**Background**

A prosthetics firm fits adults who have lost the right hand below the elbow. It needs a bionic hand prosthesis, controlled by the wearer's forearm muscles. The hand comes on a short, closed forearm base with its battery, so that clinics can demonstrate it and wearers can train before their own socket is made. About 150 are needed a year.

**Goals**

- Power grip, precision pinch, three-point pinch, key grip, and pointing with one finger while the others stay closed. The wearer changes between them without using the other hand.
- Grip of 80 N round a 50 mm cylinder, kept when the battery is empty.
- 250 N hanging in the closed fingers.
- Fingers close fully within 1.5 s.
- A push on the back of a finger does no harm. The thumb withstands the full grip of the fingers, and a worse overload damages only what a technician can replace.
- The wearer can turn the hand at the wrist, where it holds its setting against 1 N m. It comes off without tools or power, but no single knock may release it.
- A technician can change one finger and leave the others in place.

**Constraints**

- Hand: at most 100 mm across the knuckles and 200 mm from wrist face to middle fingertip.
- Base with wrist: at most 75 mm in width and height, and 170 mm long.
- Mass: 800 g in all. Supply: 7.4 V.
- The arm side of the wrist fits a 50 mm lamination ring. The charger is a 15 V adapter with a 5.5 x 2.1 mm plug. The wearer's two skin electrodes have 3.5 mm three-pole plugs.
- Use is indoors and dry.
- The firm has mills, lathes, printers for plastics, sheet cutting and folding, and electronics assembly. Suppliers cast, forge, mould, grind, harden, plate and wind springs.

---

## What the grips ask of each joint

80 N over four fingers is 20 N each. On a 50 mm cylinder a finger's effective lever is about 85 mm, so each knuckle needs 20 x 0.085 = 1.7 N m.

The hanging load is 62.5 N a finger. With the handle at the middle joint, 45 mm from the knuckle, and the finger shut at 78 degrees, it turns the finger open with 62.5 x 0.045 x sin 78° = 2.75 N m. The drive must hold this without current.

Pointing rules out one motor for all fingers. Changing grips without the other hand means that the thumb's swing across the palm is driven too. That makes six drives: four knuckles, thumb swing and thumb flexion. The outer joints follow through links.

## Where six drives fit

| Choice | Taken | Alternative | Why it loses |
|---|---|---|---|
| Finger motor | In the palm, behind the knuckle | In the finger | Motor 38, flange 2, bearing 4, stroke 13.6 and nut 9.7 make 67 mm; the phalanx has 45 |
| Finger drive | Screw, nut and pulling link | Worm on the knuckle | It is stiff both ways, so a knock on the finger's back goes into the teeth |
| Thumb drive | Worm running round a fixed wheel | The fingers' screw | With block 34, flange 2 and the 31 mm motor it reaches 67 mm from its joint; the thumb has 57 to the next one |
| Middle joint | Two coupling links | A second motor | Four more motors and their leads, against an 800 g limit |
| Wrist release | Two opposed latches | One latch | A single knock could free the hand |

## A finger that pulls but can be pushed

A 12 mm gearmotor turns an M4 x 0.7 screw. At 80 mNm and about 32 % efficiency the nut pulls 2π x 80 / 0.7 x 0.32 = 230 N. The crank pin sits 9.5 mm from the knuckle axis, which gives about 2 N m after pivot losses in mid-travel. Wide open the lever is 6.9 mm, and the torque 1.5 N m.

The screw's lead angle is 3.6 degrees, so it locks itself. When shut, the lever is 7.6 mm and the hanging load puts 2.75 / 0.0076 = 360 N on the thrust bearing, rated at 640 N at rest.

The drag link has a slot with 7.2 mm of travel. Pushed on its back, an open finger folds by about 50 degrees, and a spring round the link returns it. Near the fist, the link's tail meets the knuckle block, so that a lean on the fist goes into the block and not into the screw.

## A thumb that must outlast the fingers

Both thumb drives use a module 0.6 worm and a sector of a 30-tooth wheel: 170 mNm x 30 x 0.43 = 2.2 N m, or 2 N m after the pivots. The lead angle is 4.8 degrees.

The fingers can press harder than the thumb's own motor. Their 94 N at about 61 mm give 5.7 N m on the flexion axis. Each wheel is therefore free on its axle and keyed by a 2 mm pin, 4.3 mm out.

- **Flexion:** phosphor bronze in double shear. 5.7 N m gives 5700 / 4.3 / 6.28 = 211 MPa. The pin should shear at 9 to 10 N m.
- **Swing:** brass in single shear. The drive's 2 N m gives 148 MPa. The pin should shear at a little over 3 N m.

| Axis | Needs | Drive gives |
|---|---|---|
| Knuckle | 1.7 N m | 2 N m peak, 1.5 wide open |
| Thumb swing | about 1.5 N m | 2 N m peak |
| Thumb flexion | holds 5.7 N m | closes with 2 N m, then the worm holds |

## A wrist that turns, holds and lets go

The hand's spindle turns in an acetal bush. Two latches drop into its groove, and both must be pressed before it pulls off. Four sprung balls run over 24 holes, which makes steps of 15 degrees. At about 14 N each, on 19.5 mm and hole edges sloped at 46 degrees, they hold 4 x 14 x 1.04 x 19.5 = 1.1 N m before friction.

A four-pole coaxial plug on the axis carries supply and signals, so no wire twists.

## Materials and processes at 150 a year

| Pieces | Material | Process, and what it asks |
|---|---|---|
| Chassis, knuckle blocks, proximal phalanges, forks, thumb structure | Aluminium 7075-T6 | Milled; the chassis pockets have 3.2 mm corners for a 6 mm cutter |
| Hand shells, digit covers, distal phalanges, forearm, cradle, lid | PA12 | Powder printed; hand walls 1.8 mm, forearm 2 mm |
| Lead screws; worms | Stainless 303; 420 | Turned; worms hardened and their journals ground |
| Drive nuts | Phosphor bronze | Milled; guide and thread in one set-up |
| Worm wheels | Bronze CuAl10 | Turned and milled; tooth gaps sawn, then lapped |
| Drag and thumb links; coupling links | Stainless 301; brass C260 | Laser-cut flat; running eyes reamed |
| Rubber tips | Nitrile rubber | Pressed in a mould |
| Spindle; arm ring; bush | 7075-T6; 6061-T6; acetal | Turned |
| Latches | Stainless 304 | Laser-cut flat |

Gearmotors, bearings, shims, ball plungers, battery, button, sockets and the coaxial pair are bought. A shim chosen for each screw and worm leaves 0.03 to 0.08 mm of end float.

## Current and leads

At rated torque the motors draw 4 x 0.8 + 2 x 0.75 = 4.7 A. At their limits they draw 4 x 1.4 + 2 x 1 = 7.6 A, which the electronics bring to 7.8 A for the second in which all stall; the fuse is 8 A. The 66 x 35 x 13 mm pack lies in the base with the power board above it. The control board lies over the finger drives.

Only the thumb flexion lead crosses moving joints. It is bonded under its motor and clipped to the thumb's hood and the palm cover.

## Building it, and changing a finger

The wrist is built first, then the chassis, swing unit and palm cover. The finger modules, control board and thumb follow, and the back shell closes the hand.

To change a finger, the technician takes off the back shell and the control board, with three screws each, and the bridge that carries the shell, with two, then two rubber plugs in the palm and the screws behind them. The module draws out forwards. The shell's side screw must stay M2x6, since a longer one can reach the index finger's nut.

## Verdict on each target

- **Grips, pointing:** the poses are met, with six separate drives; changing between them by muscle signals alone is to be tested with the controller's software.
- **80 N grip:** to be tested; 4 x 2 / 0.085 = 94 N calculated, with motor figures usual for this size.
- **Grip kept without battery:** to be tested under vibration; both lead angles are under 5 degrees.
- **250 N hanging:** to be tested; the thrust bearings are within their rating, but latches and bush need a proof pull.
- **Closing in 1.5 s:** met unloaded; 13.6 / 0.7 = 19.4 turns at 1,000 rpm take 1.2 s, and 1.3 s at 6.6 V, below which the hand only opens. The greased screw's drag has the last 0.2 s, which is to be timed.
- **Push on a finger's back:** to be tested; the link gives way for about 50 degrees, but a push that folds an open finger further reaches the screw. What the shim and flange screws then bear must be worked out, and the slot lengthened if it is too much.
- **Thumb overload:** to be tested; pins from each lot of rod must be sheared, and others cycled at the grip's load. Whether the wheel's teeth outlast a pin that goes at 10 N m is still to be calculated.
- **Wrist holds 1 N m:** to be tested; 1.1 N m before friction.
- **Wrist release:** met; two presses, no tool, no power. The buttons are opposed and 0.3 mm under the ring's surface, so one knock can't press both.
- **One finger changed alone:** met; ten screws, and the other modules stay fixed to the chassis.
- **Hand size:** met; 90 mm across (limit 100), 178 mm long (limit 200).
- **Base size:** met; 68 mm high over the button and 66 mm wide (limit 75), 153 mm long over the sockets (limit 170).
- **800 g:** missed; the estimate is about 620 g for the hand and 280 g for the base, 900 g in all. I ask the firm whether 900 g will do for a set that serves demonstration and training; unless it agrees, the metal pieces and the base must lose 100 g between them before release, and their strength must be worked out again. The model doesn't have this lightening yet.
- **7.4 V, ring, charger and electrodes:** met; two-cell pack, 50 mm spigot, 5.5 x 2.1 mm socket with a charger for 15 V, two 3.5 mm three-pole sockets.
- **Indoor, dry use:** met; there are no seals, so it must not get wet.

These weak spots stay open:

- A push on a finger's pad is not relieved, because a grip must hold. Just off the open stop, about 45 N at the tip brings the thrust bearing to its rating. It must give way to a stronger one, unless the firm agrees to that limit.
- The worst grip puts 5.7 / 0.009 = 633 N on the thumb's thrust bearing, against 640 N. On calculated finger forces that is no margin, so a bearing with a higher rating must be drawn in. The thumb's bearings are changed whenever the flexion pin shears.
- The thumb lead's flexing life is untested; a sample must be flexed before release.
- Run time must be measured: 1.3 Ah lasts only 16 minutes with every drive at rated torque.

design.py (build123d, millimetres) builds the pieces and their assembly, and ends with product, the parts list, where each made piece names the folder of its shop programs. Its other words: bodies: what moves as one, the first standing still; joins: how the copies of a body hold; joints: a tree, each at 0 in the pose drawn; stops: copies that meet at the end of a range; loops: pins that close a linkage; couples: gears, screws, belts and cables; followers: pushed along until they touch; springs: their two ends; order: each copy with the way it comes from, and how far; show: about six seconds of the product at work; stands: false if it is held, hung or bolted down; carries: the load of its use; yearly: how many are made in a year; spec: the ratings, loads, sizes and flows of such a product; drives: what moves each axis; tools: tool points with their payload; harnesses: wires and cables with their ends, holds and runs, cut to length. Part 1 of 4:

FILE: design.py
"""Myoelectric right hand with six drives, on a short forearm housing that holds its battery."""
import math
from collections import defaultdict, namedtuple
from functools import cache

from build123d import *


# A machined hole. kind: drill, flat (flat floor), ream, tap or sink (a 90 degree countersink).
Bore = namedtuple("Bore", "at way d depth kind blind pitch", defaults=("drill", False, None))
PX, NX, PY, NY, PZ, NZ = (1, 0, 0), (-1, 0, 0), (0, 1, 0), (0, -1, 0), (0, 0, 1), (0, 0, -1)
COARSE = {1.6: 0.35, 2: 0.4, 2.5: 0.45, 3: 0.5, 4: 0.7}
FINE = 0.5  # pitch of the motor noses and worm plugs
LEAD_IN = 0.3
FLAT_FLOOR = 6  # blind holes from this size have a flat floor
# The fingers' link pins are rivets: the head lies in a countersink of one cheek, and the tail is spun into that of the other.
PIN_D, PIN_SEAT, PIN_RUN, PIN_PRESS = 2, 2.02, 2.05, 2  # a link pin, its seat, the holes that turn on it, and those that grip an m6 dowel
SINK_D, SINK_DEPTH, RIVET_HEAD = 2.8, 0.4, 0.3
PIVOT_PRESS, PIVOT_RUN = 2.99, 3.04  # holes for the 3 mm joint pins, ISO 2338
BUSH_SEAT, BUSH_D = 4, 4.02


def polar(r, angle, u=0, v=0):
    return u + r * math.cos(math.radians(angle)), v + r * math.sin(math.radians(angle))


def swung(spot, angle, u=0, v=0):
    """A point of a view, turned about the origin, which then lies at u, v."""
    return polar(math.hypot(*spot), math.degrees(math.atan2(spot[1], spot[0])) + angle, u, v)


def rivet_holes(spot, half):
    """A seat along y through two cheeks, countersunk from both sides."""
    x, z = spot
    return [Bore((x, half, z), NY, PIN_SEAT, 2 * half, "ream"), *[Bore((x, side * half, z), (0, -side, 0), SINK_D, SINK_DEPTH, "sink") for side in (1, -1)]]


# The hand's frame: X from the wrist face to the fingers, Y toward the thumb, Z out of the back.
HAND = Pos(0, 0, 51.3) * Rot(90, 0, 0)
WRIST_POSE = 15
ARM = HAND * Rot(WRIST_POSE, 0, 0)

# Fingers: knuckle axis, fan, roll, and flexion as posed.
FINGERS = {
    "index": ((86, 26.2, 14), 0, -1, 60),
    "middle": ((89.5, 4.7, 16), 0, 1.5, 60),
    "ring": ((88.5, -16.5, 14.5), -3.5, 4, 60),
    "little": ((83, -37, 10.5), -6, 9, 65),
}
KNUCKLES = {name: Pos(at) * Rot(roll, 0, 0) * Rot(0, 0, fan) for name, (at, fan, roll, _) in FINGERS.items()}
FINGER_OPEN, FINGER_SHUT = -12, 78
PROXIMAL = 45  # knuckle to middle joint
CRANK = polar(9.5, -44)  # drag link's pin on the phalanx
ANCHOR = polar(6, -135)  # coupling links' pin in the knuckle block
LEVER, LEVER_OPEN, MIDDLE_OPEN = 5.4, 150, 7  # their pin in the fork; its angle, and the joint's, with the finger open
LEVER_PIN = polar(LEVER, LEVER_OPEN + MIDDLE_OPEN)
LINK_L = math.dist(polar(6, -135 + FINGER_OPEN), polar(LEVER, LEVER_OPEN, PROXIMAL))
LINK_T, LINK_Y, EYE = 2.5, 2.9, 2.2
DRAG_L, DRAG_T, DRAG_SLOT, DRAG_EYE = 18, 1.5, 1.8, 2
# Pushed on its back, a finger folds away: the slotted drag link slides over the nut's pin, and a spring round the link returns it.
FOLD, FOLD_SLOT, DRAG_HALF, DRAG_SHOULDER = 7.2, 2.2, 1.9, (15.6, 2.5)  # travel, width of the slot, half width of the link, the spring's seat
FOLD_SPRING_D, FOLD_WIRE, FOLD_SPRING_L, FOLD_SPRING_FREE = 5.2, 0.5, 13, 19.5  # 4.3 N as fitted, three times what the finger's weight asks
WEB, NECK, CHEEK, FORK, BLOCK = 2.8, 5.45, 5.55, 7.25, 8  # half widths
NECK_TOP, NECK_END, NECK_R, SCOOP_Z = 7.3, 13, 4, 4
BLOCK_NOSE, BLOCK_NOSE_LOW = -3.3, -1.2  # the block's stop face, and its underside
HEEL = [swung((BLOCK_NOSE, z), FINGER_OPEN) for z in (3.3, 2.3)]  # the flat of the phalanx that lies on it when open
BEAM_TOP, BEAM_LOW, CRANK_SLOT_Z = 1.5, -3.8, -4.1
COVER_SCREWS = (20, 30)
TANG, TANG_H, TANG_END, FORK_END, FORK_SLOT = 2.5, 4, 20, 8.5, 5.8
TANG_SCREWS = (12, 17.2)
FINGERTIP = Pos(24, 0, 0) * Rot(0, 16, 0)

# Finger drive, about the knuckle axis.
SCREW_Z, NUT_PIN_Z = -3.5, -9.5
SCREW_D, SCREW_LEAD, NUT_D, NUT_LUG = 4, 0.7, 8, WEB + 0.04
NUT_REAR, NUT_FRONT = -3.5, 2.5  # from its pin
SHOE_L, SHOE_LOW, SHOE_HALF = 3.7, 0.7, 2.7  # the nut's guide runs on between the coupling links, over their pin
BLOCK_REAR, BLOCK_FRONT, BLOCK_LOW, BLOCK_TOP, BLOCK_DIP, SHOULDER = -34, -8, -12, 4.5, 2, -26.5
GUIDE_END, DRAG_TAIL_HALF, DRAG_TAIL_PLAY = SHOULDER - 2, 1.1, 0.05  # end wall of the lug's slot; the drag link's tail, and its gap to that wall with the finger shut
DRAG_TAIL = SHOULDER - NUT_REAR - GUIDE_END - DRAG_TAIL_PLAY
BEARING_D, BEARING_OD, THRUST_W = 4, 9, 4  # F4-9M, 640 N at rest, before a screw's collar and on each side of a worm
COLLAR_D, SCREW_COLLAR_D, COLLAR_W = 5.4, 8.6, 2
SHIM_BORE, SHIM_T, END_FLOAT = 7.1, 0.4, 0.05  # each drive's stack is gauged and takes the shim, 0.2 to 0.6 thick, that leaves 0.03 to 0.08 of end float
WAIST = (-25, -11)
SCREW_REAR, SCREW_TIP = SHOULDER - THRUST_W - COLLAR_W, -7.2
FLANGE_T, SPIGOT = 2, SCREW_REAR - END_FLOAT - SHIM_T - BLOCK_REAR
FLANGE_SCREWS = [(5.7, -5.7), (-5.7, 5.7)]  # about the screw's axis
BLOCK_SCREWS = [(-16.5, 5.5), (-25, -5.5)]
SIDE_SCREW = (-22, -9)
MOTOR_D, ENCODER_D, NOSE_D, NOSE_L = 12, 10, 6, 2.8
FINGER_GEARMOTOR, THUMB_GEARMOTOR = (11, 24, 3), (13, 15, 3)  # lengths of planetary head, motor and encoder
DOG_W, DOG_DEPTH, DOG_POCKET = 1.5, 2, (4.4, 1.6)  # slot for the gearhead's tang; length and depth of the closed one in a screw's collar
BLOCK_HOLES = [
    Bore((BLOCK_REAR, 0, SCREW_Z), PX, NUT_D, BLOCK_NOSE - BLOCK_REAR + 0.5, "ream"),
    Bore((BLOCK_REAR, 0, SCREW_Z), PX, BEARING_OD, SHOULDER - BLOCK_REAR, "ream", True),
    *[Bore((BLOCK_REAR, y, SCREW_Z + z), PX, 2, 5, "tap", True) for y, z in FLANGE_SCREWS],
    *[Bore((x, y, BLOCK_LOW), PZ, 2.5, 6.1, "tap", True) for x, y in BLOCK_SCREWS],
    Bore((0, BLOCK, 0), NY, PIVOT_PRESS, 2 * BLOCK, "ream"),
    *rivet_holes(ANCHOR, BLOCK),
    Bore((SIDE_SCREW[0], BLOCK, SIDE_SCREW[1]), NY, 2, BLOCK - NUT_LUG, "tap"),
]
FLANGE_HOLES = [Bore((0, 0, SPIGOT), NZ, NOSE_D, FLANGE_T + SPIGOT, "tap", False, FINE), *[Bore((x, y, 0), NZ, 2.2, FLANGE_T) for x, y in FLANGE_SCREWS]]
NUT_HOLES = [
    Bore((NUT_REAR, 0, 0), PX, SCREW_D, NUT_FRONT - NUT_REAR, "tap"),
    Bore((NUT_FRONT + SHOE_L, 0, 0), NX, SCREW_D + 0.4, SHOE_L, "flat", True),
    *rivet_holes((0, NUT_PIN_Z - SCREW_Z), WEB),
]
PROXIMAL_HOLES = [
    Bore((0, NECK, 0), NY, BUSH_SEAT, 2 * NECK, "ream"),
    Bore((PROXIMAL, WEB, 0), NY, BUSH_SEAT, 2 * WEB, "ream"),
    *rivet_holes(CRANK, WEB),
    *[Bore((x, 0, BEAM_TOP), NZ, 2.4, BEAM_TOP - BEAM_LOW) for x in COVER_SCREWS],
]
FORK_HOLES = [
    Bore((0, FORK, 0), NY, PIVOT_PRESS, 2 * FORK, "ream"),
    *rivet_holes(LEVER_PIN, FORK),
    *[Bore((x, TANG, 0), NY, 2, 2 * TANG, "tap") for x in TANG_SCREWS],
]

# Worm drives of the thumb, about the wheel's axis.
MODULE, TEETH, WHEEL_W, BACKLASH, WORM_PITCH_D = 0.6, 30, 5, 0.1, 7.2
WORM_LEAD, HELIX = math.pi * MODULE, math.degrees(math.atan(MODULE / WORM_PITCH_D))
WORM_Z = (MODULE * TEETH + WORM_PITCH_D) / 2
WORM_HALF, WORM_SHOULDER = 5, 5.6
RADIAL_OD, RADIAL_W = 7, 2  # MR74, which floats on its journal
WORM_SEAT = WORM_SHOULDER + THRUST_W
WORM_END = WORM_SEAT + 0.2 + RADIAL_W
CASE_REAR, CASE_FRONT, CASE_LOW, CASE_TOP, WINDOW_HALF, WINDOW_TOP = -15, 15, 6.8, 19, 8.3, 10.5
PLUG_D, PLUG_NOSE, PLUG_HEAD_D, PLUG_HEAD = 10, 2, 11.2, 0.8
SECTOR_TEETH, WHEEL_RIM, WHEEL_HUB = 11, 9.9, 4.2  # a wheel has teeth only where its worm runs
# A wheel is a slip fit on its axle and is held only by a shear pin, which holds the grip of all four fingers and goes before the teeth do.
WHEEL_BORE, WHEEL_PIN, WHEEL_KEY = 4.05, 4.3, 145  # its bore; the pin's radius, and its angle from the middle tooth
SHEAR_PIN_L = 12  # the flexion wheel's pin, in double shear, of ground bronze rod CuSn8, EN 12163 R550
SWING_PIN_L = 8  # the swing wheel's brass pin, in single shear
WHEEL_HOLES = [Bore((*polar(WHEEL_PIN, WHEEL_KEY), WHEEL_W / 2), NZ, PIN_SEAT, WHEEL_W, "ream")]

# Thumb.
SWING_AT, SWING_YAW = (41, 10.5, -22), -12
SWING = Pos(SWING_AT) * Rot(0, 0, SWING_YAW)
SWING_POSE, SWING_RANGE = 20, (-10, 80)  # from square to the palm
THUMB_POSE, THUMB_OPEN, THUMB_SHUT = 35, 52, -13  # from the swing axis
CARRIER_L, CARRIER, CARRIER_HEAD, CARRIER_BROW, LEAD_GROOVE = 20, 4.5, 6.2, 7, 6.6
# Stops: the frame's underside meets two flats on the carrier's head; the bracket meets the carrier's tail, and its post the carrier's side.
SHUT_STOP, OPEN_STOP = ([swung((x, CASE_LOW), angle, 0, CARRIER_L) for x in xs] for angle, xs in ((THUMB_SHUT, (8.7, 6.7)), (THUMB_OPEN, (-7, -9))))
TAIL_END = (CASE_LOW + CARRIER * math.sin(math.radians(SWING_RANGE[0]))) / math.cos(math.radians(SWING_RANGE[0]))
POST_X, POST_Y = (-10.8, -6.8), (7, 10)
POST_Z = (CARRIER - POST_Y[0] * math.cos(math.radians(SWING_RANGE[1]))) / math.sin(math.radians(SWING_RANGE[1]))
CARRIER_FACE = SHUT_STOP[0][0]
HOOD_T, HOOD_Z, HOOD_NOTCH, HOOD_SCREW, HOOD_PAD_T = 1.5, (-3.5, 23.6), 21, (3.5, 10), 1
SWING_WHEEL, CARRIER_FRONT, SWING_WALL, SWING_BUSH_D, SWING_BUSH_L = -16, 1, 4, 6, 4.4
CARRIER_REAR = SWING_WHEEL + WHEEL_W / 2
BRACKET_REAR, BRACKET_FRONT = SWING_WHEEL - 7, CARRIER_FRONT + 4.5
BRACKET_SCREWS = [(-5.5, 9.5), (-5.5, -9.5), (1.5, -1.5)]
# The thumb's links run uncrossed, so its end straightens as it closes and stands against the pads of index and middle finger.
ANCHOR_ANGLE = -25  # of the links' pin in the carrier
THUMB_JOINT, THUMB_LEVER, THUMB_LEVER_OPEN, THUMB_END_OPEN = (56, 12), 5, -102, 58
THUMB_LEVER_PIN = polar(THUMB_LEVER, THUMB_LEVER_OPEN + THUMB_END_OPEN)
THUMB_LINK_L = math.dist(polar(WHEEL_PIN, ANCHOR_ANGLE - THUMB_OPEN), polar(THUMB_LEVER, THUMB_LEVER_OPEN, *THUMB_JOINT))
THUMB_LINK_T, THUMB_LINK_Y, THUMB_LINK_BOW = 1.2, 4.7, (20, 3.6)
FRAME, RAIL, RAIL_LOW, RAIL_TOP, FRAME_R = 8.5, 6.1, 8, 16, 4
SADDLE_SCREWS, SLEEVE_SCREW = (4, 17), 34
LEAD_D, CLIP_L, LEAD_BOND = 2, 3.5, Pos(28, 0, 5.5)
HOOD_CLIP, PALM_CLIP = Pos(8.4, 0, 11.5) * Rot(0, -90, 0), SWING * Pos(9.6, -4.3, 9.3) * Rot(0, -90, 0)
THUMB_TIP_X, THUMB_TANG_END, THUMB_TANG_SCREW = 10, 19, 15
THUMB_END_RECESS, THUMB_END_CREASE = 9.8, (-2.8, -1.8)  # floor of the round recess and of the crease in each side of the thumb's end


def worm_case_holes(place):
    """Bearing seats, which are sliding fits, plug thread and motor thread of a worm drive."""
    at, way = lambda x: tuple((place * Pos(x, 0, WORM_Z)).position), tuple(place.x_axis.direction)
    return [
        Bore(at(WORM_END), way, NOSE_D, CASE_FRONT - WORM_END, "tap", False, FINE),
        Bore(at(WORM_SEAT), way, RADIAL_OD, WORM_END - WORM_SEAT, "ream", True),
        Bore(at(CASE_REAR), way, BEARING_OD + 0.02, WORM_SEAT - CASE_REAR, "ream", True),
        Bore(at(CASE_REAR), way, PLUG_D, 3.3, "tap", True, FINE),
    ]


SWING_DRIVE = Pos(SWING_WHEEL, 0, 0) * Rot(0, 0, -90)
BRACKET_HOLES = [
    *worm_case_holes(SWING_DRIVE),
    Bore((BRACKET_FRONT, 0, 0), NX, SWING_BUSH_D, BRACKET_FRONT - BRACKET_REAR, "ream"),
    *[Bore((x, y, CASE_TOP), NZ, 3, 6, "tap", True) for x, y in BRACKET_SCREWS],
]
CARRIER_PIN = polar(WHEEL_PIN, ANCHOR_ANGLE, 0, CARRIER_L)
CARRIER_HOLES = [
    Bore((CARRIER_REAR, 0, 0), PX, BUSH_SEAT - 0.02, CARRIER_FRONT - CARRIER_REAR, "ream"),
    Bore((CARRIER_REAR, 0, WHEEL_PIN), PX, PIN_SEAT, 3.5, "ream", True),
    Bore((CARRIER_REAR, 0, WHEEL_PIN), PX, 1.8, CARRIER_FRONT - CARRIER_REAR),  # a sheared pin is punched out here
    Bore((0, CARRIER, CARRIER_L), NY, BUSH_SEAT, 2 * CARRIER, "ream"),
    Bore((CARRIER_PIN[0], CARRIER, CARRIER_PIN[1]), NY, PIN_SEAT, 2 * CARRIER, "ream"),
    Bore((HOOD_SCREW[0], CARRIER, HOOD_SCREW[1]), NY, 2, 2 * CARRIER, "tap"),
]
FRAME_HOLES = [
    *worm_case_holes(Pos()),
    *[Bore((x, FRAME, z), NY, PIVOT_PRESS, 2 * FRAME, "ream") for x, z in ((0, 0), THUMB_JOINT)],
    *[Bore((x, side * FRAME, WORM_Z), (0, -side, 0), 1.6, 4.3, "tap") for x in SADDLE_SCREWS for side in (1, -1)],
    Bore((SLEEVE_SCREW, FRAME, THUMB_JOINT[1]), NY, 1.6, FRAME - RAIL, "tap"),
]
THUMB_KNUCKLE_HOLES = [
    Bore((0, CARRIER, 0), NY, BUSH_SEAT, 2 * CARRIER, "ream"),
    Bore((THUMB_LEVER_PIN[0], CARRIER, THUMB_LEVER_PIN[1]), NY, PIN_PRESS, 2 * CARRIER, "ream"),
    Bore((THUMB_TANG_SCREW, TANG, 0), NY, 2, 2 * TANG, "tap"),
]

# Chassis.
PLATFORM_R, PLATFORM_T, PILOT_D, PILOT_L = 21, 4, 18, 1.5
DECK_LOW, WING_LOW, SPINE_TOP, DECK_TOP, RIB_LOW_TOP, RIB_TOP, BOARD_Z = -3, -6.5, 2.8, 5.5, 9, 20, 21.5
SEAT_REAR, SEAT_HALF, SEAT_WINDOW = -43.5, BLOCK + 0.1, -34
SEAT_GROOVE = (3.2, 0.8)  # half width and depth, under the drag link and its spring
SEAT_SIDE = {**dict.fromkeys(FINGERS, SEAT_HALF), "little": SEAT_HALF + 4}  # the last seat is open to the edge
RIB_Y, RIB_W, LEDGE_Y, LEDGE_TOP = (15.5, -21.4), 4, 33.6, 1.5
BRIDGE_X, BRIDGE_T, BRIDGE_W, BRIDGE_BEND = 25, 3, 6, 35
BOARD_SCREWS = [(37.5, RIB_Y[0]), (37.5, RIB_Y[1]), (48, RIB_Y[0])]
PALM_SCREWS = [(36, -12), (62.5, 28), (71, -20)]
WRIST_SCREWS = [polar(15, a) for a in (60, 120, 240, 300)]
THUMB_WIRE_HOLE = (42.5, 0)
BLOCK_SCREW_SEAT = {"index": (-16.8, 10), "middle": (-18.7, 12), "ring": (-16.8, 10), "little": (-16.8, 10)}  # head's height, length
BLOCK_SINK = (2.7, 5.6, 8, 2.2)  # hole, head, depth, and how far the cone runs on above the head
BRACKET_SCREW_SEAT, ACCESS_D = 0.3, 6.2
ACCESS_PLUG_T, ACCESS_PLUG_FACES = 3, (5.2, 7.7, 7.9, 7.8, 8.9, 8.8, 6.3, 4.4)  # how far the palm's skin lies from each block screw's head
BRACKET_SPOTS = [tuple((SWING * Pos(x, y, 0)).position)[:2] for x, y in BRACKET_SCREWS]
CHASSIS_HOLES = [
    Bore((0, 0, 0), PX, 15.5, PLATFORM_T + 3, "flat", True),
    Bore((0, 0, 0), PX, PILOT_D, PILOT_L + 0.2, "ream", True),
    *[Bore((0, y, z), PX, 3.4, PLATFORM_T) for y, z in WRIST_SCREWS],
    *[Bore((x, y, SPINE_TOP), NZ, 3.4, SPINE_TOP - DECK_LOW) for x, y in BRACKET_SPOTS],
    *[Bore((x, y, SPINE_TOP), NZ, 6, SPINE_TOP - BRACKET_SCREW_SEAT, "flat", True) for x, y in BRACKET_SPOTS],
    *[Bore((x, y, BOARD_Z), NZ, 2, 5.2, "tap", True) for x, y in BOARD_SCREWS],
    *[Bore((BRIDGE_X, y, RIB_TOP), NZ, 2, 5.2, "tap", True) for y in RIB_Y],
    *[Bore((x, y, DECK_LOW), PZ, 2.5, 6.6, "tap") for x, y in PALM_SCREWS],
]

# Wrist, along X from the wrist face.
SPINDLE_FLANGE, SPINDLE_FLANGE_D, SPINDLE_END = 4, 43, -37
WRIST_BORE, WRIST_PLAY, WRIST_OD, WRIST_SEAT, WRIST_SEAT_END = 24, 0.12, 32, -8.5, -30  # the bush that the spindle plugs into, as pressed in
WRIST_PRESS = 0.1  # the loose bush is larger by this outside and inside: its bore closes as it goes in
DETENTS, DETENT_R, DETENT_D, DETENT_T, RING_FACE = 24, 19.5, 1.8, 1, -5.2
HEAD_RECESS = (33, -6.7)  # diameter and floor of the room in which the heads of the detent ring's screws turn
PLUNGER_STROKE, PLUNGER_PRELOAD = 0.73, 0.15  # a seated ball is still pressed in so far
COLLAR_FRONT, COLLAR_REAR, RING_END, RING_SPIGOT_D = -47.8, -50, -61, 50  # size 50 lamination ring
RING_D, RING_ROOM = 47, 44
# Two opposed latches, each of which holds the hand alone. Their buttons lie under the ring's surface, in finger wells.
LATCH_T, LATCH_R, LATCH_TRAVEL, LATCH_GROOVE, LATCH_PLAY = 2.5, 15.5, 2.2, 20, 0.2
LATCH_STEM, LATCH_TIP_R, LATCH_ANGLES = (0.8, 8.3), 23.2, (-12, 168)
LATCH_HEEL, LATCH_FLANK = (11, -14), (-8.5, 4)  # the corner that stops a latch, and the ends of the side that guides it
LATCH_RAMP = [(21.3, 0), (23.3, 0.2), (24.3, 0.7)]  # diameter and setback of the groove's rear wall: by this ramp the latches draw a half-seated hand home
WELL_HALF, WELL_Z, WELL_FLOOR = 6.5, (-36, -26.5), 20.5
LATCH_SPRING_D, LATCH_WIRE, LATCH_SPRING_L, LATCH_SPRING_FREE = 3, 0.45, 7.6, 9.5  # 10 N a latch at rest and 22 N pressed
LATCH_SPRINGS, LATCH_POCKET = [(2.1, 12.5), (6.5, 11.7)], LATCH_SPRING_D + LATCH_PLAY  # their seats on a latch, and the depth of their pockets
LOCK_REAR, LOCK_WEB, LOCK_SCREW_SEAT, LOCK_ANGLES = -42, 4.5, -34, (15, 165, 195, 345)
COAX_D, COAX_SCREW_R, COAX_THREAD, COAX_MOUTH = 11, 8.5, 12, -22
COAX_STEPS = [(8, COAX_MOUTH), (8, -17), (6.5, -17), (6.5, -12), (5, -12), (5, -9), (3.5, -9), (3.5, -6)]  # its four poles

# Skins. Rows: x, y from, y to, z from, z to, fullness.
WALL = 1.8
FINGER_ROWS = [(11.2, -7.5, 7.5, -7.6, 8.3, 2.7), (12.5, -8.3, 8.3, -8.4, 9, 2.7), (17, -8, 8, -8.1, 8.7, 2.6), (24, -7.4, 7.4, -7.4, 8.3, 2.6), (32, -7.9, 7.9, -7.5, 8.8, 2.8), (38, -8.2, 8.2, -7.6, 9.3, 3.1), (42, -7.7, 7.7, -7.2, 8.9, 3.2)]
FINGER_CUFF = (13.8, -7.95, 7.95, -8.05, 8.65, 2.7)  # floor of the fine line that sets off the cuff at a cover's base
FINGER_SEAM = (32.5, -1)  # the front cover's ears start here; height of the seam behind them
DISTAL_ROWS = [(-1, -7.2, 7.2, -6.5, 7.2, 5), (9, -7.4, 7.4, -7, 7.5, 3.6), (18, -7.4, 7.4, -7.3, 7.4, 2.7), (28, -7.3, 7.3, -7.6, 6.6, 2.4)]
FINGERTIP_ROWS = [(0, -7.4, 7.4, -7.6, 7, 2.4), (8, -7.2, 7.2, -7.3, 6.4, 2.3), (14, -6.3, 6.3, -6, 5.3, 2.2), (18, -4.6, 4.6, -4, 3.9, 2.1), (20.2, -2.5, 2.5, -2, 2.3, 2), (21, -0.6, 0.6, -0.4, 0.7, 2)]
SADDLE_ROWS = [(0, -10.2, 10.2, 1, 20.6, 4), (1.5, -11.2, 11.2, 0, 21.6, 4), (12, -11.2, 11.2, 0, 21.9, 3.8), (19, -11, 11, 0, 21.7, 3.5), (20.3, -10.4, 10.4, 0.6, 21.2, 3.3)]
SLEEVE_ROWS = [(20.6, -10.1, 10.1, -0.2, 20.9, 3), (22.5, -10.8, 10.8, -0.8, 21.5, 3), (25.5, -10.2, 10.2, -0.5, 20.8, 3), (30, -10, 10, -0.4, 20.6, 2.9), (42, -10.7, 10.7, -0.8, 21, 3), (48, -10.5, 10.5, -0.3, 21, 3), (55, -9.8, 9.8, 0, 20.9, 3), (59, -8.5, 8.5, 0, 20.4, 3)]
THUMB_END_ROWS = [(-6, -10.2, 10.2, -9, 8.6, 3.4), (3, -10.5, 10.5, -9.6, 9.2, 3.2), (THUMB_TIP_X, -10.4, 10.4, -10, 9.4, 2.5)]
THUMB_TIP_ROWS = [(0, -10.4, 10.4, -10, 9.4, 2.4), (8, -10.1, 10.1, -9.7, 8.9, 2.3), (15, -8.8, 8.8, -8.1, 7.6, 2.2), (20, -6.6, 6.6, -5.8, 5.8, 2.1), (23.4, -3.6, 3.6, -2.9, 3.3, 2), (24.6, -0.7, 0.7, -0.4, 0.9, 2)]
FOREARM_ROWS = [(-146, -29.5, 29.5, -29.5, 29.5, 3), (-120, -31, 31, -31, 31, 3), (-92, -32, 32, -32, 32, 2.8), (-70, -31, 31, -31, 31, 2.5), (-56, -29.5, 29.5, -29.5, 29.5, 2.1), (COLLAR_REAR, -28, 28, -28, 28, 2)]
END_CAP_ROWS = [(-151, -27.8, 27.8, -27.8, 27.8, 3), (-150.3, -28.8, 28.8, -28.8, 28.8, 3), (-148.7, -29.3, 29.3, -29.3, 29.3, 3), FOREARM_ROWS[0]]
# The hand's rows go on: fullness of the palm side, height of the widest line, slope of the knuckle arch, height of the knuckle ridges, slope of the heel.
HAND_ROWS = [
    (0, -25.3, 25.3, -25.3, 25.3, 2, 2, 0, 0, 0, 0),
    (4, -30, 27, -25.6, 25.3, 2.2, 2.1, 0, 0, 0, 0),
    (10, -39, 33.8, -27.5, 27, 2.8, 2.7, 2, 0, 0, -0.08),
    (17, -41, 35.8, -31.5, 30.5, 3, 3, 4, 0, 0, -0.2),
    (28, -42, 36.5, -32.5, 33.5, 3, 3, 6, 0.01, 0, -0.24),
    (42, -43.5, 37, -22, 34.5, 3, 3.8, 8, 0.03, 0.2, -0.12),
    (56, -46.5, 37.5, -11.5, 33, 3, 5.4, 9, 0.04, 1.3, 0.02),
    (70, -49, 38, -10.5, 30, 3.2, 5.4, 10, 0.05, 3, 0.02),
    (84, -51.3, 38.5, -10.5, 27, 3.4, 4.5, 11, 0.06, 4, 0),
    (93, -51, 38, -10.5, 25.3, 3.4, 4.5, 11, 0.06, 4, 0),
    (102, -47, 35.5, -10.5, 23, 3.4, 4.5, 11, 0.06, 4, 0),
]
NOSE = [(-3, 25), (4, 14), (7.6, 8), (9.2, 1), (8.3, -5), (4.5, -9), (-2, -10.8), (-6.4, -14), (-7.6, -19), (-11, -25), (-20, -31)]  # about each knuckle
NOSE_INSIDE = [(-5.2, 25), (2.4, 13), (5.9, 7.2), (7.3, 0.8), (6.6, -4.2), (3.7, -7.3), (-2.6, -9), (-7.9, -13), (-9.4, -18.5), (-12.4, -23.8), (-23, -31)]
OPENING_HALF, OPENING_TOP = 8.3, 9.3
BROW_R, SLEEVE_LIP_R, PLATE_EDGE_R = 1.5, 0.8, 0.9  # blends: round the shell's knuckle face, the mouth of the thumb's sleeve and the rounded square plate
SEAM_Z, SEAM_TILT = -2.2, 3
SHELL_SCREWS = [(27.3, 25.3, 1), (-32.8, 25.3, -1)]  # y and z of the head's seat, side
SHELL_BOSS_L = 5
PAD_Z, PAD_T, PAD_X, PAD_Y = -11.2, 1.5, (55, 68.5), (-14, 16)

# Forearm.
FOREARM_WALL = 2
BUTTON_X, BUTTON_Z, BUTTON_PANEL = -73, 33.5, 6.5
PLATE_AT, PLATE_SIZE, PLATE_R, PLATE_EAR_R = (-99, 2.5), (36, 35), 9, 4.5
PLATE_SCREWS = [(x, *seat) for x in (-107.5, -89) for seat in ((32.6, 7.5, 5), (31.7, 14, 13))] + [(-83, 31.6, -14, -13)]  # the head's seat, and its lean
RING_SCREW_X, RING_SCREWS, RING_SCREW_R = -56.5, (4, 124, 244), 28
CAP_SCREW_X, CAP_SCREWS = -139, [(35, 32.4), (155, 31.3), (275, 29.4)]  # angle, radius of the seat
CAP_FACE, CAP_T, CAP_LIP_END = END_CAP_ROWS[0][0], 2.5, -134
JACK_AT = (0, 16)
ELECTRODE_JACKS, ELECTRODE_JACK_D, ELECTRODE_JACK_L = [(12.7, 11), (-12.7, 11)], 6, 10  # for 3.5 mm three-pole plugs
BATTERY_SIZE, BATTERY_X, BATTERY_Z = (66, 35, 13), -112, -19
LID_Z, LID_T, LID_SCREWS = -4.4, 1.2, [(-86, 21.2), (-86, -21.2)]  # 1.6 over the pack, which may swell, and 1.1 under the board's solder tails
POWER_BOARD_X, POWER_BOARD_Z, POWER_BOARD_SIZE = -124, 0, (38, 49)
POWER_BOARD_SCREWS = [(x, y) for x in (-15, 15) for y in (-21.2, 21.2)]
CRADLE_SCREWS = [(-21, -12), (21, -12)]

# Boards.
BOARD_T, TOUCH_T = 1.6, 0.8
CONTROL_OUTLINE = [(34, -34.5, 1), (54, -34.5, 1), (60, -28, 1), (76, -28, 3), (76, 20, 3), (58, 20, 1), (52, 29, 1), (34, 29, 1), (34, 3.5, 1), (28.4, 3.5, 1), (28.4, -9.5, 1), (34, -9.5, 1)]
TOUCH_AT, TOUCH_SIZE = (43, 11, 30.8), (16, 18)


# ---------------------------------------------------------------- sketches and features
ADD, CUT, KEEP = Mode.ADD, Mode.SUBTRACT, Mode.INTERSECT


def belt(*corners):
    """A sketch whose edge runs anticlockwise round circles (u, v, r): r > 0 bulges, r < 0 is hollow, none is a sharp corner."""
    corners = [(*c, 0)[:3] for c in corners]
    legs, edges = [], []
    for (u0, v0, r0), (u1, v1, r1) in zip(corners, corners[1:] + corners[:1]):
        out = math.degrees(math.atan2(v1 - v0, u1 - u0) - math.acos((r0 - r1) / math.hypot(u1 - u0, v1 - v0)))
        legs.append((out, polar(r0, out, u0, v0), polar(r1, out, u1, v1)))
    for (u, v, r), (before, _, start), (after, end, onward) in zip(corners, legs[-1:] + legs, legs):
        if r:
            sweep_angle = (after - before) % 360 if r > 0 else -((before - after) % 360)
            edges.append(Edge.make_three_point_arc(start, polar(r, before + sweep_angle / 2, u, v), end))
        edges.append(Edge.make_line(end, onward))
    return Face(Wire(edges))


def rounded(*corners):
    """An anticlockwise polygon; a third number rounds that corner."""
    spots, circles = [Vector(*c[:2]) for c in corners], []
    for before, here, after, corner in zip(spots[-1:] + spots, spots, spots[1:] + spots[:1], corners):
        r, a, b = (*corner, 0)[2], (before - here).normalized(), (after - here).normalized()
        centre = here + (a + b) * (r / abs(a.cross(b).Z)) if r else here
        circles.append((centre.X, centre.Y, math.copysign(r, b.cross(a).Z)))
    return belt(*circles)


def oblong(u0, u1, v0, v1, r=0):
    return rounded((u0, v0, r), (u1, v0, r), (u1, v1, r), (u0, v1, r))


def disc(u, v, r):
    return Face(Wire.make_circle(r, Plane((u, v, 0))))


def arch(half, low, top, r):
    return rounded((-half, low), (half, low), (half, top, r), (-half, top, r))


def across(sketch, y0, y1, mode=ADD, place=Pos()):
    """Extrudes a side view (x, z) along y."""
    return extrude(place * (Plane.XZ.offset(-y0) * sketch), y1 - y0, place.y_axis.direction, mode=mode)


def upward(sketch, z0, z1, mode=ADD, place=Pos()):
    """Extrudes a plan (x, y) along z."""
    return extrude(place * (Plane.XY.offset(z0) * sketch), z1 - z0, place.z_axis.direction, mode=mode)


def along(sketch, x0, x1, mode=ADD, place=Pos()):
    """Extrudes a section (y, z) along x."""
    return extrude(place * (Plane.YZ.offset(x0) * sketch), x1 - x0, place.x_axis.direction, mode=mode)


def turned(profile, mode=ADD, place=Pos()):
    """Revolves a profile of (diameter, z) about z."""
    return revolve(place * Face(Wire.make_polygon([(d / 2, 0, z) for d, z in profile])), place.z_axis, mode=mode)


def rod(d, z0, z1, mode=ADD, place=Pos()):
    return upward(disc(0, 0, d / 2), z0, z1, mode, place)


def aim(at, way):
    """A place whose z points that way."""
    return Location(Plane(at, z_dir=way))


def core(hole):
    """Diameter and depth that are drilled before a hole is tapped or reamed."""
    if hole.kind == "tap":
        pitch = hole.pitch or COARSE[hole.d]
        return hole.d - pitch, hole.depth + 2 * pitch * hole.blind
    if hole.kind == "ream":
        return round(hole.d - 0.2, 1), hole.depth + 0.7 * (hole.blind and hole.d < FLAT_FLOOR)
    return hole.d, hole.depth


def bores(holes):
    """Cuts holes, with a lead-in on those that are reamed, and the core hole below blind ones."""
    for hole in holes:
        if hole.kind == "sink":
            turned([(0, 0), (hole.d, 0), (0, hole.d / 2)], CUT, aim(hole.at, hole.way))
            continue
        lead = LEAD_IN * (hole.kind == "ream") * min(1, hole.d / 3)
        d, depth = core(hole)
        mouth = [(hole.d + 2 * lead, 0), (hole.d, lead)] if lead else [(hole.d, 0)]
        floor = [(d, hole.depth), (d, depth), (0, depth + 0.3 * d * (d < FLAT_FLOOR))] if depth > hole.depth else [(0, hole.depth)]
        turned([(0, 0), *mouth, (hole.d, hole.depth), *floor], CUT, aim(hole.at, hole.way))


def screw_seat(place, d, head, depth, above=4):
    """A clearance hole under the plane of place, and room for the head above it."""
    turned([(0, -depth), (d, -depth), (d, 0), (head, 0), (head, above), (0, above)], CUT, place)


def countersink(place, d, head, depth, above=2):
    turned([(0, -depth), (d, -depth), (d, (d - head) / 2), (head + 2 * above, above), (0, above)], CUT, place)


def ring(row, count, seam=-90):
    """One section of a skin."""
    x, y0, y1, z0, z1, full = row[:6]
    full_below, mid, slope, ridge, heel = row[6:] or (full, (z0 + z1) / 2, 0, 0, 0)
    points = []
    for k in range(count):
        c, s = polar(1, 360 * k / count + seam)
        n, high = (full, z1 - mid) if s > 0 else (full_below, mid - z0)
        r = (abs(c) ** n + abs(s) ** n) ** (-1 / n)
        y, z = (y0 + y1) / 2 + (y1 - y0) / 2 * r * c, mid + high * r * s
        if s > 0:
            crests = [at[1] + (x - at[0]) * math.radians(fan) - 13 * math.radians(roll) for at, fan, roll, _ in FINGERS.values()]
            z += (r * s) ** 2 * (slope * (y - (y0 + y1) / 2) + ridge * sum(math.exp(-(((y - crest) / 7) ** 2)) for crest in crests))
        else:
            z += (r * s) ** 2 * heel * (y - (y0 + y1) / 2)
        points.append(Vector(x, y, z))
    return Wire([Edge.make_spline(points, periodic=True, parameters=list(range(count + 1)))])


def skin(rows, inset=0, past=0, count=20, steps=14, seam=-90):
    """A smooth solid through the rows, inset under their surface and drawn on past both ends."""
    slope = lambda k, i: (rows[min(k + 1, len(rows) - 1)][i] - rows[max(k - 1, 0)][i]) / (rows[min(k + 1, len(rows) - 1)][0] - rows[max(k - 1, 0)][0])
    rows = [(r[0] + past * ((k == len(rows) - 1) - (k == 0)), *(r[i] + inset * math.hypot(1, slope(k, i)) * (1 if i % 2 else -1) for i in range(1, 5)), *r[5:]) for k, r in enumerate(rows)]
    spans = [math.hypot(b[0] - a[0], max(abs(v - u) for u, v in zip(a[1:5], b[1:5]))) for a, b in zip(rows, rows[1:])]
    rates = [[(v - u) / h for u, v in zip(a, b)] for a, b, h in zip(rows, rows[1:], spans)]
    tangents = [rates[0], *([2 * p * q / (p + q) if p * q > 0 else 0 for p, q in zip(a, b)] for a, b in zip(rates, rates[1:])), rates[-1]]
    sections = []
    for i in range(steps + 1):
        s, k = i * sum(spans) / steps, 0
        while k < len(spans) - 1 and s > spans[k]:
            s, k = s - spans[k], k + 1
        t, h = s / spans[k], spans[k]
        row = [(1 + 2 * t) * (1 - t) ** 2 * a + t * (1 - t) ** 2 * h * p + t * t * (3 - 2 * t) * b + t * t * (t - 1) * h * q for a, b, p, q in zip(rows[k], rows[k + 1], tangents[k], tangents[k + 1])]
        sections.append(ring(row, count, seam))
    return Solid.make_loft(sections)


# ---------------------------------------------------------------- finger
def make_knuckle_block():
    with BuildPart() as block:
        across(belt((BLOCK_REAR, BLOCK_LOW), (-6, BLOCK_LOW), (0, 0, BLOCK_TOP), (BLOCK_REAR, BLOCK_TOP)), -BLOCK, BLOCK)
        upward(oblong(BLOCK_NOSE, 10, -CHEEK, CHEEK), BLOCK_LOW, BLOCK_TOP, CUT)
        upward(oblong(BLOCK_FRONT, 10, -CHEEK, CHEEK, 2.1), BLOCK_LOW, BLOCK_NOSE_LOW, CUT)
        for y in (5.3, -15.3):
            upward(oblong(*WAIST, y, y + 10, 3.2), SCREW_Z, BLOCK_TOP, CUT)  # waist
        across(oblong(*WAIST, BLOCK_DIP, BLOCK_TOP), -BLOCK, BLOCK, CUT)
        upward(oblong(GUIDE_END, 0, -NUT_LUG, NUT_LUG, 2.1), BLOCK_LOW, SCREW_Z - 2.5, CUT)  # guides the nut's lug
        bores(BLOCK_HOLES)
    return block.part


def make_motor_flange():
    with BuildPart() as flange:
        upward(oblong(-BLOCK, BLOCK, -BLOCK, BLOCK, 2), -FLANGE_T, 0)
        rod(BEARING_OD - 0.04, 0, SPIGOT)
        bores(FLANGE_HOLES)
    return flange.part


LEAD_SCREW_L, SCREW_THREAD = SCREW_TIP - SCREW_REAR, SHOULDER - SCREW_REAR - 1.5 * SCREW_LEAD  # the thread runs out inside the bearing
LEAD_SCREW_PROFILE = [(SCREW_COLLAR_D, 0), (SCREW_COLLAR_D, COLLAR_W), (SCREW_D, COLLAR_W), (SCREW_D, LEAD_SCREW_L - 0.5), (SCREW_D - 1, LEAD_SCREW_L)]


def make_lead_screw():
    """The grip pulls its collar onto the ball bearing; the light push of opening runs on the bronze shim behind it."""
    length, depth = DOG_POCKET
    with BuildPart() as screw:
        turned([(0, 0), *LEAD_SCREW_PROFILE, (0, LEAD_SCREW_L)])
        upward(belt(*[(side * (length - DOG_W) / 2, 0, DOG_W / 2) for side in (-1, 1)]), 0, depth, CUT)
    return screw.part


NUT_SLOT_TOP = NUT_PIN_Z - SCREW_Z + DRAG_HALF + 0.9


def make_drive_nut():
    r, low = NUT_D / 2 - 0.025, NUT_PIN_Z - SCREW_Z - 2.3
    with BuildPart() as nut:
        along(disc(0, 0, r), NUT_REAR, NUT_FRONT + SHOE_L)
        along(oblong(-NUT_D, NUT_D, low, NUT_D) - oblong(-SHOE_HALF, SHOE_HALF, SHOE_LOW, NUT_D), NUT_FRONT, NUT_FRONT + SHOE_L, CUT)
        along(oblong(-WEB, WEB, low, 0), NUT_REAR, NUT_FRONT)
        along(oblong(-DRAG_SLOT / 2, DRAG_SLOT / 2, low, NUT_SLOT_TOP), NUT_REAR, NUT_FRONT, CUT)
        bores(NUT_HOLES)
    return nut.part


def eyes(length, thickness):
    for x in (0, length):
        upward(disc(x, 0, PIN_RUN / 2), 0, thickness, CUT)


def make_drag_link():
    """Pulls by the rear end of its slot. Its crowned tail meets the block when the finger is pushed shut, wherever the nut stands."""
    seat, half = DRAG_SHOULDER
    with BuildPart() as link:
        upward(belt((-DRAG_TAIL - 1, -DRAG_TAIL_HALF), (0, -DRAG_HALF), (0, DRAG_HALF), (-DRAG_TAIL - 1, DRAG_TAIL_HALF)) & disc(0, 0, DRAG_TAIL), 0, DRAG_T)
        upward(belt((0, -DRAG_HALF), (seat, -DRAG_HALF), (seat, -half), (DRAG_L, 0, DRAG_EYE), (seat, half), (seat, DRAG_HALF), (0, DRAG_HALF)), 0, DRAG_T)
        upward(belt(((FOLD_SLOT - PIN_RUN) / 2, 0, FOLD_SLOT / 2), (FOLD, 0, FOLD_SLOT / 2)), 0, DRAG_T, CUT)
        upward(disc(DRAG_L, 0, PIN_RUN / 2), 0, DRAG_T, CUT)
    return link.part


def make_fold_spring():
    return make_tube(FOLD_SPRING_D - 2 * FOLD_WIRE, FOLD_SPRING_D, 0, FOLD_SPRING_L)


def rivet_profile(half, blank=False):
    """From head to tail, for cheeks whose outsides lie half from the middle. A blank has the metal of the second head as a plain tail."""
    grip, head = half - SINK_DEPTH, PIN_D + 2 * RIVET_HEAD
    tail = RIVET_HEAD * (head**2 + head * PIN_D + PIN_D**2) / (3 * PIN_D**2)
    return [(head, grip + RIVET_HEAD), (PIN_D, grip), *([(PIN_D, -grip - tail)] if blank else [(PIN_D, -grip), (head, -grip - RIVET_HEAD)])]


def rivet(half, blank=False):
    profile = rivet_profile(half, blank)
    with BuildPart() as pin:
        turned([(0, profile[0][1]), *profile, (0, profile[-1][1])])
    return pin.part


def make_drag_pin():
    return rivet(WEB)


def make_fork_pin():
    return rivet(FORK)


def make_anchor_pin():
    return rivet(BLOCK)


def make_coupling_link():
    """Cranked, to pass under the knuckle's hub and over the middle joint's bush."""
    with BuildPart() as link:
        upward(belt((0, 0, EYE), (5.6, 1, 5), (LINK_L - 4.4, -3.6, -2.6), (LINK_L, 0, EYE), (LINK_L - 5, -2.6, 5), (5.6, 2.6, -3.4)), 0, LINK_T)
        eyes(LINK_L, LINK_T)
    return link.part

def make_proximal_phalanx():
    with BuildPart() as phalanx:
        across(belt((0, 0, 3), (NECK_END, -0.2), (NECK_END, NECK_TOP), (-0.8, NECK_TOP), *HEEL), -NECK, NECK)
        along(arch(NECK, -10, NECK_TOP, NECK_R), -10, 20, KEEP)
        web = belt((0, 0, 3), (3.2, -4.9, -1.6), (*CRANK, EYE), (12.5, BEAM_LOW - 3, -3), (PROXIMAL - 4, BEAM_LOW), (PROXIMAL, 0, 3.2), (PROXIMAL - 4.8, 2.8, -2.3), (36, BEAM_TOP), (NECK_END + 2.1, BEAM_TOP + 2.1, -2.1), (NECK_END, 4), (4, 4))
        across(web, -WEB, WEB)
        across(oblong(0, 14, -12, CRANK_SLOT_Z), -DRAG_SLOT / 2, DRAG_SLOT / 2, CUT)
        upward(disc(-4.5, 0, 6.5), SCOOP_Z, NECK_TOP, CUT)  # the neck's hollow rear edge
        bores(PROXIMAL_HOLES)
    return phalanx.part


def make_middle_fork():
    with BuildPart() as fork:
        across(belt((*LEVER_PIN, 2.6), (0, 0, TANG_H), (FORK_END, -TANG_H), (FORK_END, TANG_H), (FORK_SLOT, 5), (0, 5)), -FORK, FORK)
        across(oblong(FORK_END, TANG_END, -TANG_H, TANG_H), -TANG, TANG)
        across(oblong(-10, FORK_SLOT, -10, 10), -CHEEK, CHEEK, CUT)
        bores(FORK_HOLES)
    return fork.part


def sleeve_profile(outside, length):
    return [(outside - 0.3, 0), (outside, LEAD_IN), (outside, length - LEAD_IN), (outside - 0.3, length)]


def sleeve(outside, inside, length):
    with BuildPart() as bush:
        turned([(inside, 0), *sleeve_profile(outside, length), (inside, length)])
    return bush.part


FINGER_BUSH, THUMB_BUSH = (BUSH_D, PIVOT_RUN, 11), (BUSH_D, PIVOT_RUN, 12.1)  # outside, inside, length
SWING_BUSH, LINK_SPACER = (SWING_BUSH_D + 0.03, BUSH_SEAT + 0.04, SWING_BUSH_L), (4, PIN_RUN, 2 * WEB)


def make_finger_bush():
    return sleeve(*FINGER_BUSH)


def make_thumb_bush():
    return sleeve(*THUMB_BUSH)


def make_swing_bush():
    return sleeve(*SWING_BUSH)


def make_link_spacer():
    return sleeve(*LINK_SPACER)


@cache
def finger_cover():
    """Both covers of a proximal phalanx before they are parted."""
    room = CHEEK + 0.2
    with BuildPart() as cover:
        add(skin(FINGER_ROWS, steps=22))
        extrude(Plane.YZ.offset(FINGER_CUFF[0]) * oblong(-12, 12, -12, 12) - Face(ring(FINGER_CUFF, 20)), 0.5, PX, mode=CUT)
        along(arch(room, -2, NECK_TOP + 0.2, NECK_R + 0.2), 10, NECK_END + 0.3, CUT)
        across(belt((10, -8), (17, -6), (25, -3.9), (43, -3.9), (43, 7.7), (37, 7), (30, 4.6), (22, 2.2), (16.5, 2.2), (13, 4.6), (10, 4.6)), -room, room, CUT)  # the links sweep here
        across(oblong(17, 33, BEAM_TOP, 7), -WEB + 0.3, WEB - 0.3)  # rib on the phalanx
        across(oblong(17, 33, -6.5, BEAM_LOW), -WEB + 0.3, WEB - 0.3)
        across(belt((9, -9), (16, -9), (11, -3), (9, -3)), -10, 10, CUT)  # clears the palm
        across(belt((33, -9), (44, -9), (44, -2), (37.2, -2)), -10, 10, CUT)  # clears the distal phalanx
        for y0, y1 in ((-10, -NECK + 0.2), (NECK - 0.2, 10)):
            across(disc(PROXIMAL, 0, 8.3), y0, y1, CUT)
    return cover.part


def make_finger_back_cover():
    x, z = FINGER_SEAM
    with BuildPart() as cover:
        add(finger_cover())
        upward(belt((10, -10), (x, -10), (x, -CHEEK), (44, -CHEEK), (44, CHEEK), (x, CHEEK), (x, 10), (10, 10)), z, 12, KEEP)
        for at in COVER_SCREWS:
            upward(disc(at, 0, 0.85), BEAM_TOP, 7.3, CUT)
    return cover.part


def make_finger_front_cover():
    x, z = FINGER_SEAM
    ear = CHEEK + 0.3
    with BuildPart() as cover:
        add(finger_cover())
        upward(belt((10, -10), (x + 0.3, -10), (x + 0.3, -ear), (44, -ear), (44, ear), (x + 0.3, ear), (x + 0.3, 10), (10, 10)), z - 0.15, 12, CUT)
        for at in COVER_SCREWS:
            screw_seat(aim((at, 0, BEAM_LOW - 1.5), NZ), 2.4, 4.4, 2)
    return cover.part


# A tip's core: half width, half height and length to its barb, then the same at its nose, which backs the rubber where the digits pinch.
FINGER_CORE, THUMB_CORE = ((4, 3.2, 8), (2.6, 2, 17.5)), ((6.5, 5.2, 11), (3.4, 2.6, 21))
BARB = 0.5


def tip_core(size, mode, place=Pos(), start=0):
    """The barbed core that a rubber tip is pushed over and bonded to, with rubber-toughened cyanoacrylate."""
    (w, h, barb), (nose_w, nose_h, end) = size
    along(oblong(-w, w, -h, h, 2.5), start, barb, mode, place)
    sections = (barb, oblong(-w - BARB, w + BARB, -h - BARB, h + BARB, 2.5 + BARB)), (end, oblong(-nose_w, nose_w, -nose_h, nose_h, nose_h - 0.2))
    loft([place * (Plane.YZ.offset(x) * section) for x, section in sections], mode=mode)


def make_distal_phalanx():
    with BuildPart() as phalanx:
        add(skin(DISTAL_ROWS))
        along(oblong(-12, 12, -12, 12), 0, 12, CUT, FINGERTIP)
        tip_core(FINGER_CORE, ADD, FINGERTIP, -1)
        across(belt((-3, -10), (FORK_END + 5, -10), (FORK_END + 0.1, -5), (FORK_END + 0.1, 5.2), (-3, 5.2)), -10, 10, CUT)
        across(oblong(0, TANG_END + 0.3, -TANG_H - 0.15, TANG_H + 0.15), -TANG, TANG + 0.2, CUT)
        for x in TANG_SCREWS:
            screw_seat(aim((x, -5.6, 0), NY), 2.3, 4.3, 4)
    return phalanx.part


def make_fingertip():
    with BuildPart() as tip:
        add(skin(FINGERTIP_ROWS))
        tip_core(FINGER_CORE, CUT)
    return tip.part


# ---------------------------------------------------------------- thumb
WORM_OD, WORM_ROOT = WORM_PITCH_D + 2 * MODULE, WORM_PITCH_D - 2.5 * MODULE
WORM_FRONT = [(WORM_OD, WORM_HALF - 0.8), (COLLAR_D, WORM_HALF), (COLLAR_D, WORM_SHOULDER), (BEARING_D, WORM_SHOULDER), (BEARING_D, WORM_END - 0.3), (BEARING_D - 0.6, WORM_END)]
WORM_PROFILE = [(d, -z) for d, z in WORM_FRONT[::-1]] + WORM_FRONT


def worm_gap(d):
    """Width of the worm's groove at a diameter."""
    return WORM_LEAD / 2 + (d - WORM_PITCH_D) * math.tan(math.radians(20))


def make_worm():
    top = WORM_OD + 0.3
    section = Face(Wire.make_polygon([(d / 2, 0, side * worm_gap(d) / 2) for d, side in ((WORM_ROOT, -1), (top, -1), (top, 1), (WORM_ROOT, 1))]))
    groove = Solid.sweep(section, Wire([Edge.make_helix(WORM_LEAD, WORM_LEAD, WORM_PITCH_D / 2)]), is_frenet=True)
    with BuildPart() as worm:
        turned([(0, -WORM_END), *WORM_PROFILE, (0, WORM_END)], place=Rot(0, 0, 40))
        for k in range(-4, 4):
            add(Pos(0, 0, k * WORM_LEAD) * groove, mode=CUT)
        upward(oblong(-3, 3, -DOG_W / 2, DOG_W / 2), WORM_END - DOG_DEPTH, WORM_END, CUT)
    return worm.part


WHEEL_R, TOOTH_ANGLE = MODULE * TEETH / 2, 360 / TEETH
THROAT_R, GAP_R = WORM_PITCH_D / 2 - MODULE, WORM_PITCH_D / 2 + 1.25 * MODULE  # tips and roots of the wheel, about the worm's axis
WHEEL_GAPS = [TOOTH_ANGLE * (k - SECTOR_TEETH / 2) for k in range(SECTOR_TEETH + 1)]


def wheel_flank(r, angle, side):
    """The point of a tooth's flank, r from the worm's axis and at an angle round it, that the thread just touches as it rolls through."""
    x, z = polar(r, 180 - angle, WORM_Z)
    y = 0
    for _ in range(3):
        reached = []
        for turn in range(-40, 41):
            u, v = polar(math.hypot(x, y), turn)
            d, thread_middle = 2 * math.hypot(WORM_Z - u, z), MODULE / 2 * math.atan2(z, WORM_Z - u)
            if d < 2 * GAP_R + 0.01:
                reached.append(side * (math.radians(turn) + (thread_middle - v) / WHEEL_R) + (WORM_LEAD - worm_gap(d) + BACKLASH) / 2 / WHEEL_R)
        y = side * x * math.tan(max(reached))
    return x, y, z


def wheel_blank():
    """The sector before its throat and teeth are cut."""
    ends = [[polar(r, a) for r in (WORM_Z - GAP_R - 0.3, 30)] for a in (WHEEL_GAPS[0], WHEEL_GAPS[-1])]
    with BuildPart() as blank:
        upward(belt((0, 0, WHEEL_HUB), *ends[0], *ends[1][::-1], (*polar(WHEEL_PIN, WHEEL_KEY), 2.5)), -WHEEL_W / 2, WHEEL_W / 2)
        rod(2 * WHEEL_RIM, -WHEEL_W, WHEEL_W, KEEP, Rot(0, 0, 180))
        rod(WHEEL_BORE, -WHEEL_W, WHEEL_W, CUT)
        bores(WHEEL_HOLES)
    return blank.part


def make_worm_wheel():
    """Throated: its teeth wrap round the worm and touch it along lines, with about 500 MPa at the peak torque."""
    sections = []
    for angle in range(-48, 49, 16):
        one, other = ([wheel_flank(GAP_R - 0.3 * k, angle, side) for k in range(6)] for side in (-1, 1))
        sections.append(Wire([Edge.make_spline(one, parameters=list(range(6))), Edge.make_line(one[-1], other[-1]), Edge.make_spline(other[::-1], parameters=list(range(6))), Edge.make_line(other[0], one[0])]))
    gap = Solid.make_loft(sections)
    with BuildPart() as wheel:
        add(wheel_blank())
        revolve(Plane.XZ * disc(WORM_Z, 0, THROAT_R), Axis.Z, mode=CUT)
        for angle in WHEEL_GAPS:
            add(Rot(0, 0, angle) * gap, mode=CUT)
    return wheel.part


PLUG_SEAT = -CASE_REAR - WORM_SEAT - END_FLOAT - SHIM_T  # the head meets the case here, and the shim leaves the worm its end float
PLUG_L = PLUG_SEAT + PLUG_HEAD
PLUG_PROFILE = [(BEARING_OD - 0.4, 0), (BEARING_OD, 0.2), (BEARING_OD, PLUG_NOSE - 0.3), (PLUG_D, PLUG_NOSE + 0.2), (PLUG_D, PLUG_SEAT), (PLUG_HEAD_D, PLUG_SEAT), (PLUG_HEAD_D, PLUG_L)]
PLUG_RECESS, PLUG_RELIEF, PLUG_RUN_OUT, PLUG_SLOT = (RADIAL_OD, RADIAL_W), (6, RADIAL_W + 0.4), (9.3, 1), 1.2


def make_worm_plug():
    """Holds the worm's rear bearings."""
    neck, width = PLUG_RUN_OUT
    with BuildPart() as plug:
        turned([(0, PLUG_RELIEF[1]), PLUG_RELIEF, (PLUG_RELIEF[0], PLUG_RECESS[1]), PLUG_RECESS, (RADIAL_OD, 0.2), (RADIAL_OD + 0.4, 0), *PLUG_PROFILE, (0, PLUG_L)])
        turned([(neck, PLUG_SEAT - width), (PLUG_HEAD_D, PLUG_SEAT - width), (PLUG_HEAD_D, PLUG_SEAT), (neck, PLUG_SEAT)], CUT)
        upward(oblong(-6, 6, -DOG_W / 2, DOG_W / 2), PLUG_L - PLUG_SLOT, PLUG_L, CUT)
    return plug.part


def make_swing_bracket():
    barrel = SWING_WHEEL + 7
    with BuildPart() as bracket:
        plan = rounded((BRACKET_REAR, -CASE_FRONT), (barrel + 4, -CASE_FRONT), (BRACKET_FRONT, -5), (BRACKET_FRONT, 5), (barrel + 4, -CASE_REAR), (BRACKET_REAR, -CASE_REAR))
        upward(plan, CASE_LOW, CASE_TOP)
        for x in (BRACKET_REAR, BRACKET_FRONT - SWING_WALL):
            along(rounded((-5, -5, 4), (5, -5, 4), (5, CASE_LOW), (-5, CASE_LOW)), x, x + SWING_WALL)
        upward(oblong(*POST_X, *POST_Y), POST_Z, CASE_LOW)
        upward(oblong(BRACKET_REAR + SWING_WALL, SWING_WHEEL + 3, -WINDOW_HALF, WINDOW_HALF, 2.1), CASE_LOW, WINDOW_TOP, CUT)
        bores(BRACKET_HOLES)
    return bracket.part


WHEEL_SLOT, WHEEL_SLOT_Z = WHEEL_W / 2 + 0.03, CARRIER_L - 7.2


def make_thumb_carrier():
    with BuildPart() as carrier:
        side = belt((CARRIER_REAR, -TAIL_END), (CARRIER_FRONT, -TAIL_END), (CARRIER_FRONT + 1.6, CARRIER_BROW - 1.6, -1.6), (CARRIER_FACE, CARRIER_BROW), *SHUT_STOP,
                    (0, CARRIER_L, CARRIER_HEAD), *OPEN_STOP, (CARRIER_REAR + 1, 6.4), (CARRIER_REAR, 6.4))
        across(side, -CARRIER, CARRIER)
        along(belt((0, 0, CARRIER), polar(1.5, 180 + SWING_RANGE[0], CARRIER, -TAIL_END), (CARRIER, -TAIL_END), (CARRIER, 30), (-CARRIER, 30)), -20, 20, KEEP)
        along(oblong(-WHEEL_SLOT, WHEEL_SLOT, WHEEL_SLOT_Z, 30), -20, 20, CUT)
        along(oblong(-WHEEL_SLOT, WHEEL_SLOT, 0, 30), LEAD_GROOVE, 20, CUT)  # the way of the motor's lead
        bores(CARRIER_HOLES)
    return carrier.part


def make_thumb_hood():
    """Shuts the carrier's palm side over the wheel and the motor's lead."""
    front, ear = CARRIER_FACE + HOOD_T, CARRIER + HOOD_T
    x, z = HOOD_SCREW
    with BuildPart() as hood:
        across(belt((x, z, 2.8), (front, z - 2.8), (front, z + 2.8)), -ear, ear)
        along(oblong(-CARRIER - 0.05, CARRIER + 0.05, *HOOD_Z), -5, CARRIER_FACE, CUT)
        along(rounded((-CARRIER, HOOD_Z[0], 4), (CARRIER, HOOD_Z[0], 4), (CARRIER, HOOD_Z[1], 1), (-CARRIER, HOOD_Z[1], 1)), CARRIER_FACE, front)
        along(oblong(-2, 2, HOOD_NOTCH, 30, 1.5), CARRIER_FACE, front, CUT)
        across(disc(x, z, 1.15), 0, ear, CUT)
        lead_clip(HOOD_CLIP, 2)
    return hood.part


def make_hood_pad():
    with BuildPart() as pad:
        upward(oblong(-CARRIER, CARRIER, HOOD_Z[0], HOOD_NOTCH, 4), 0, HOOD_PAD_T)
    return pad.part
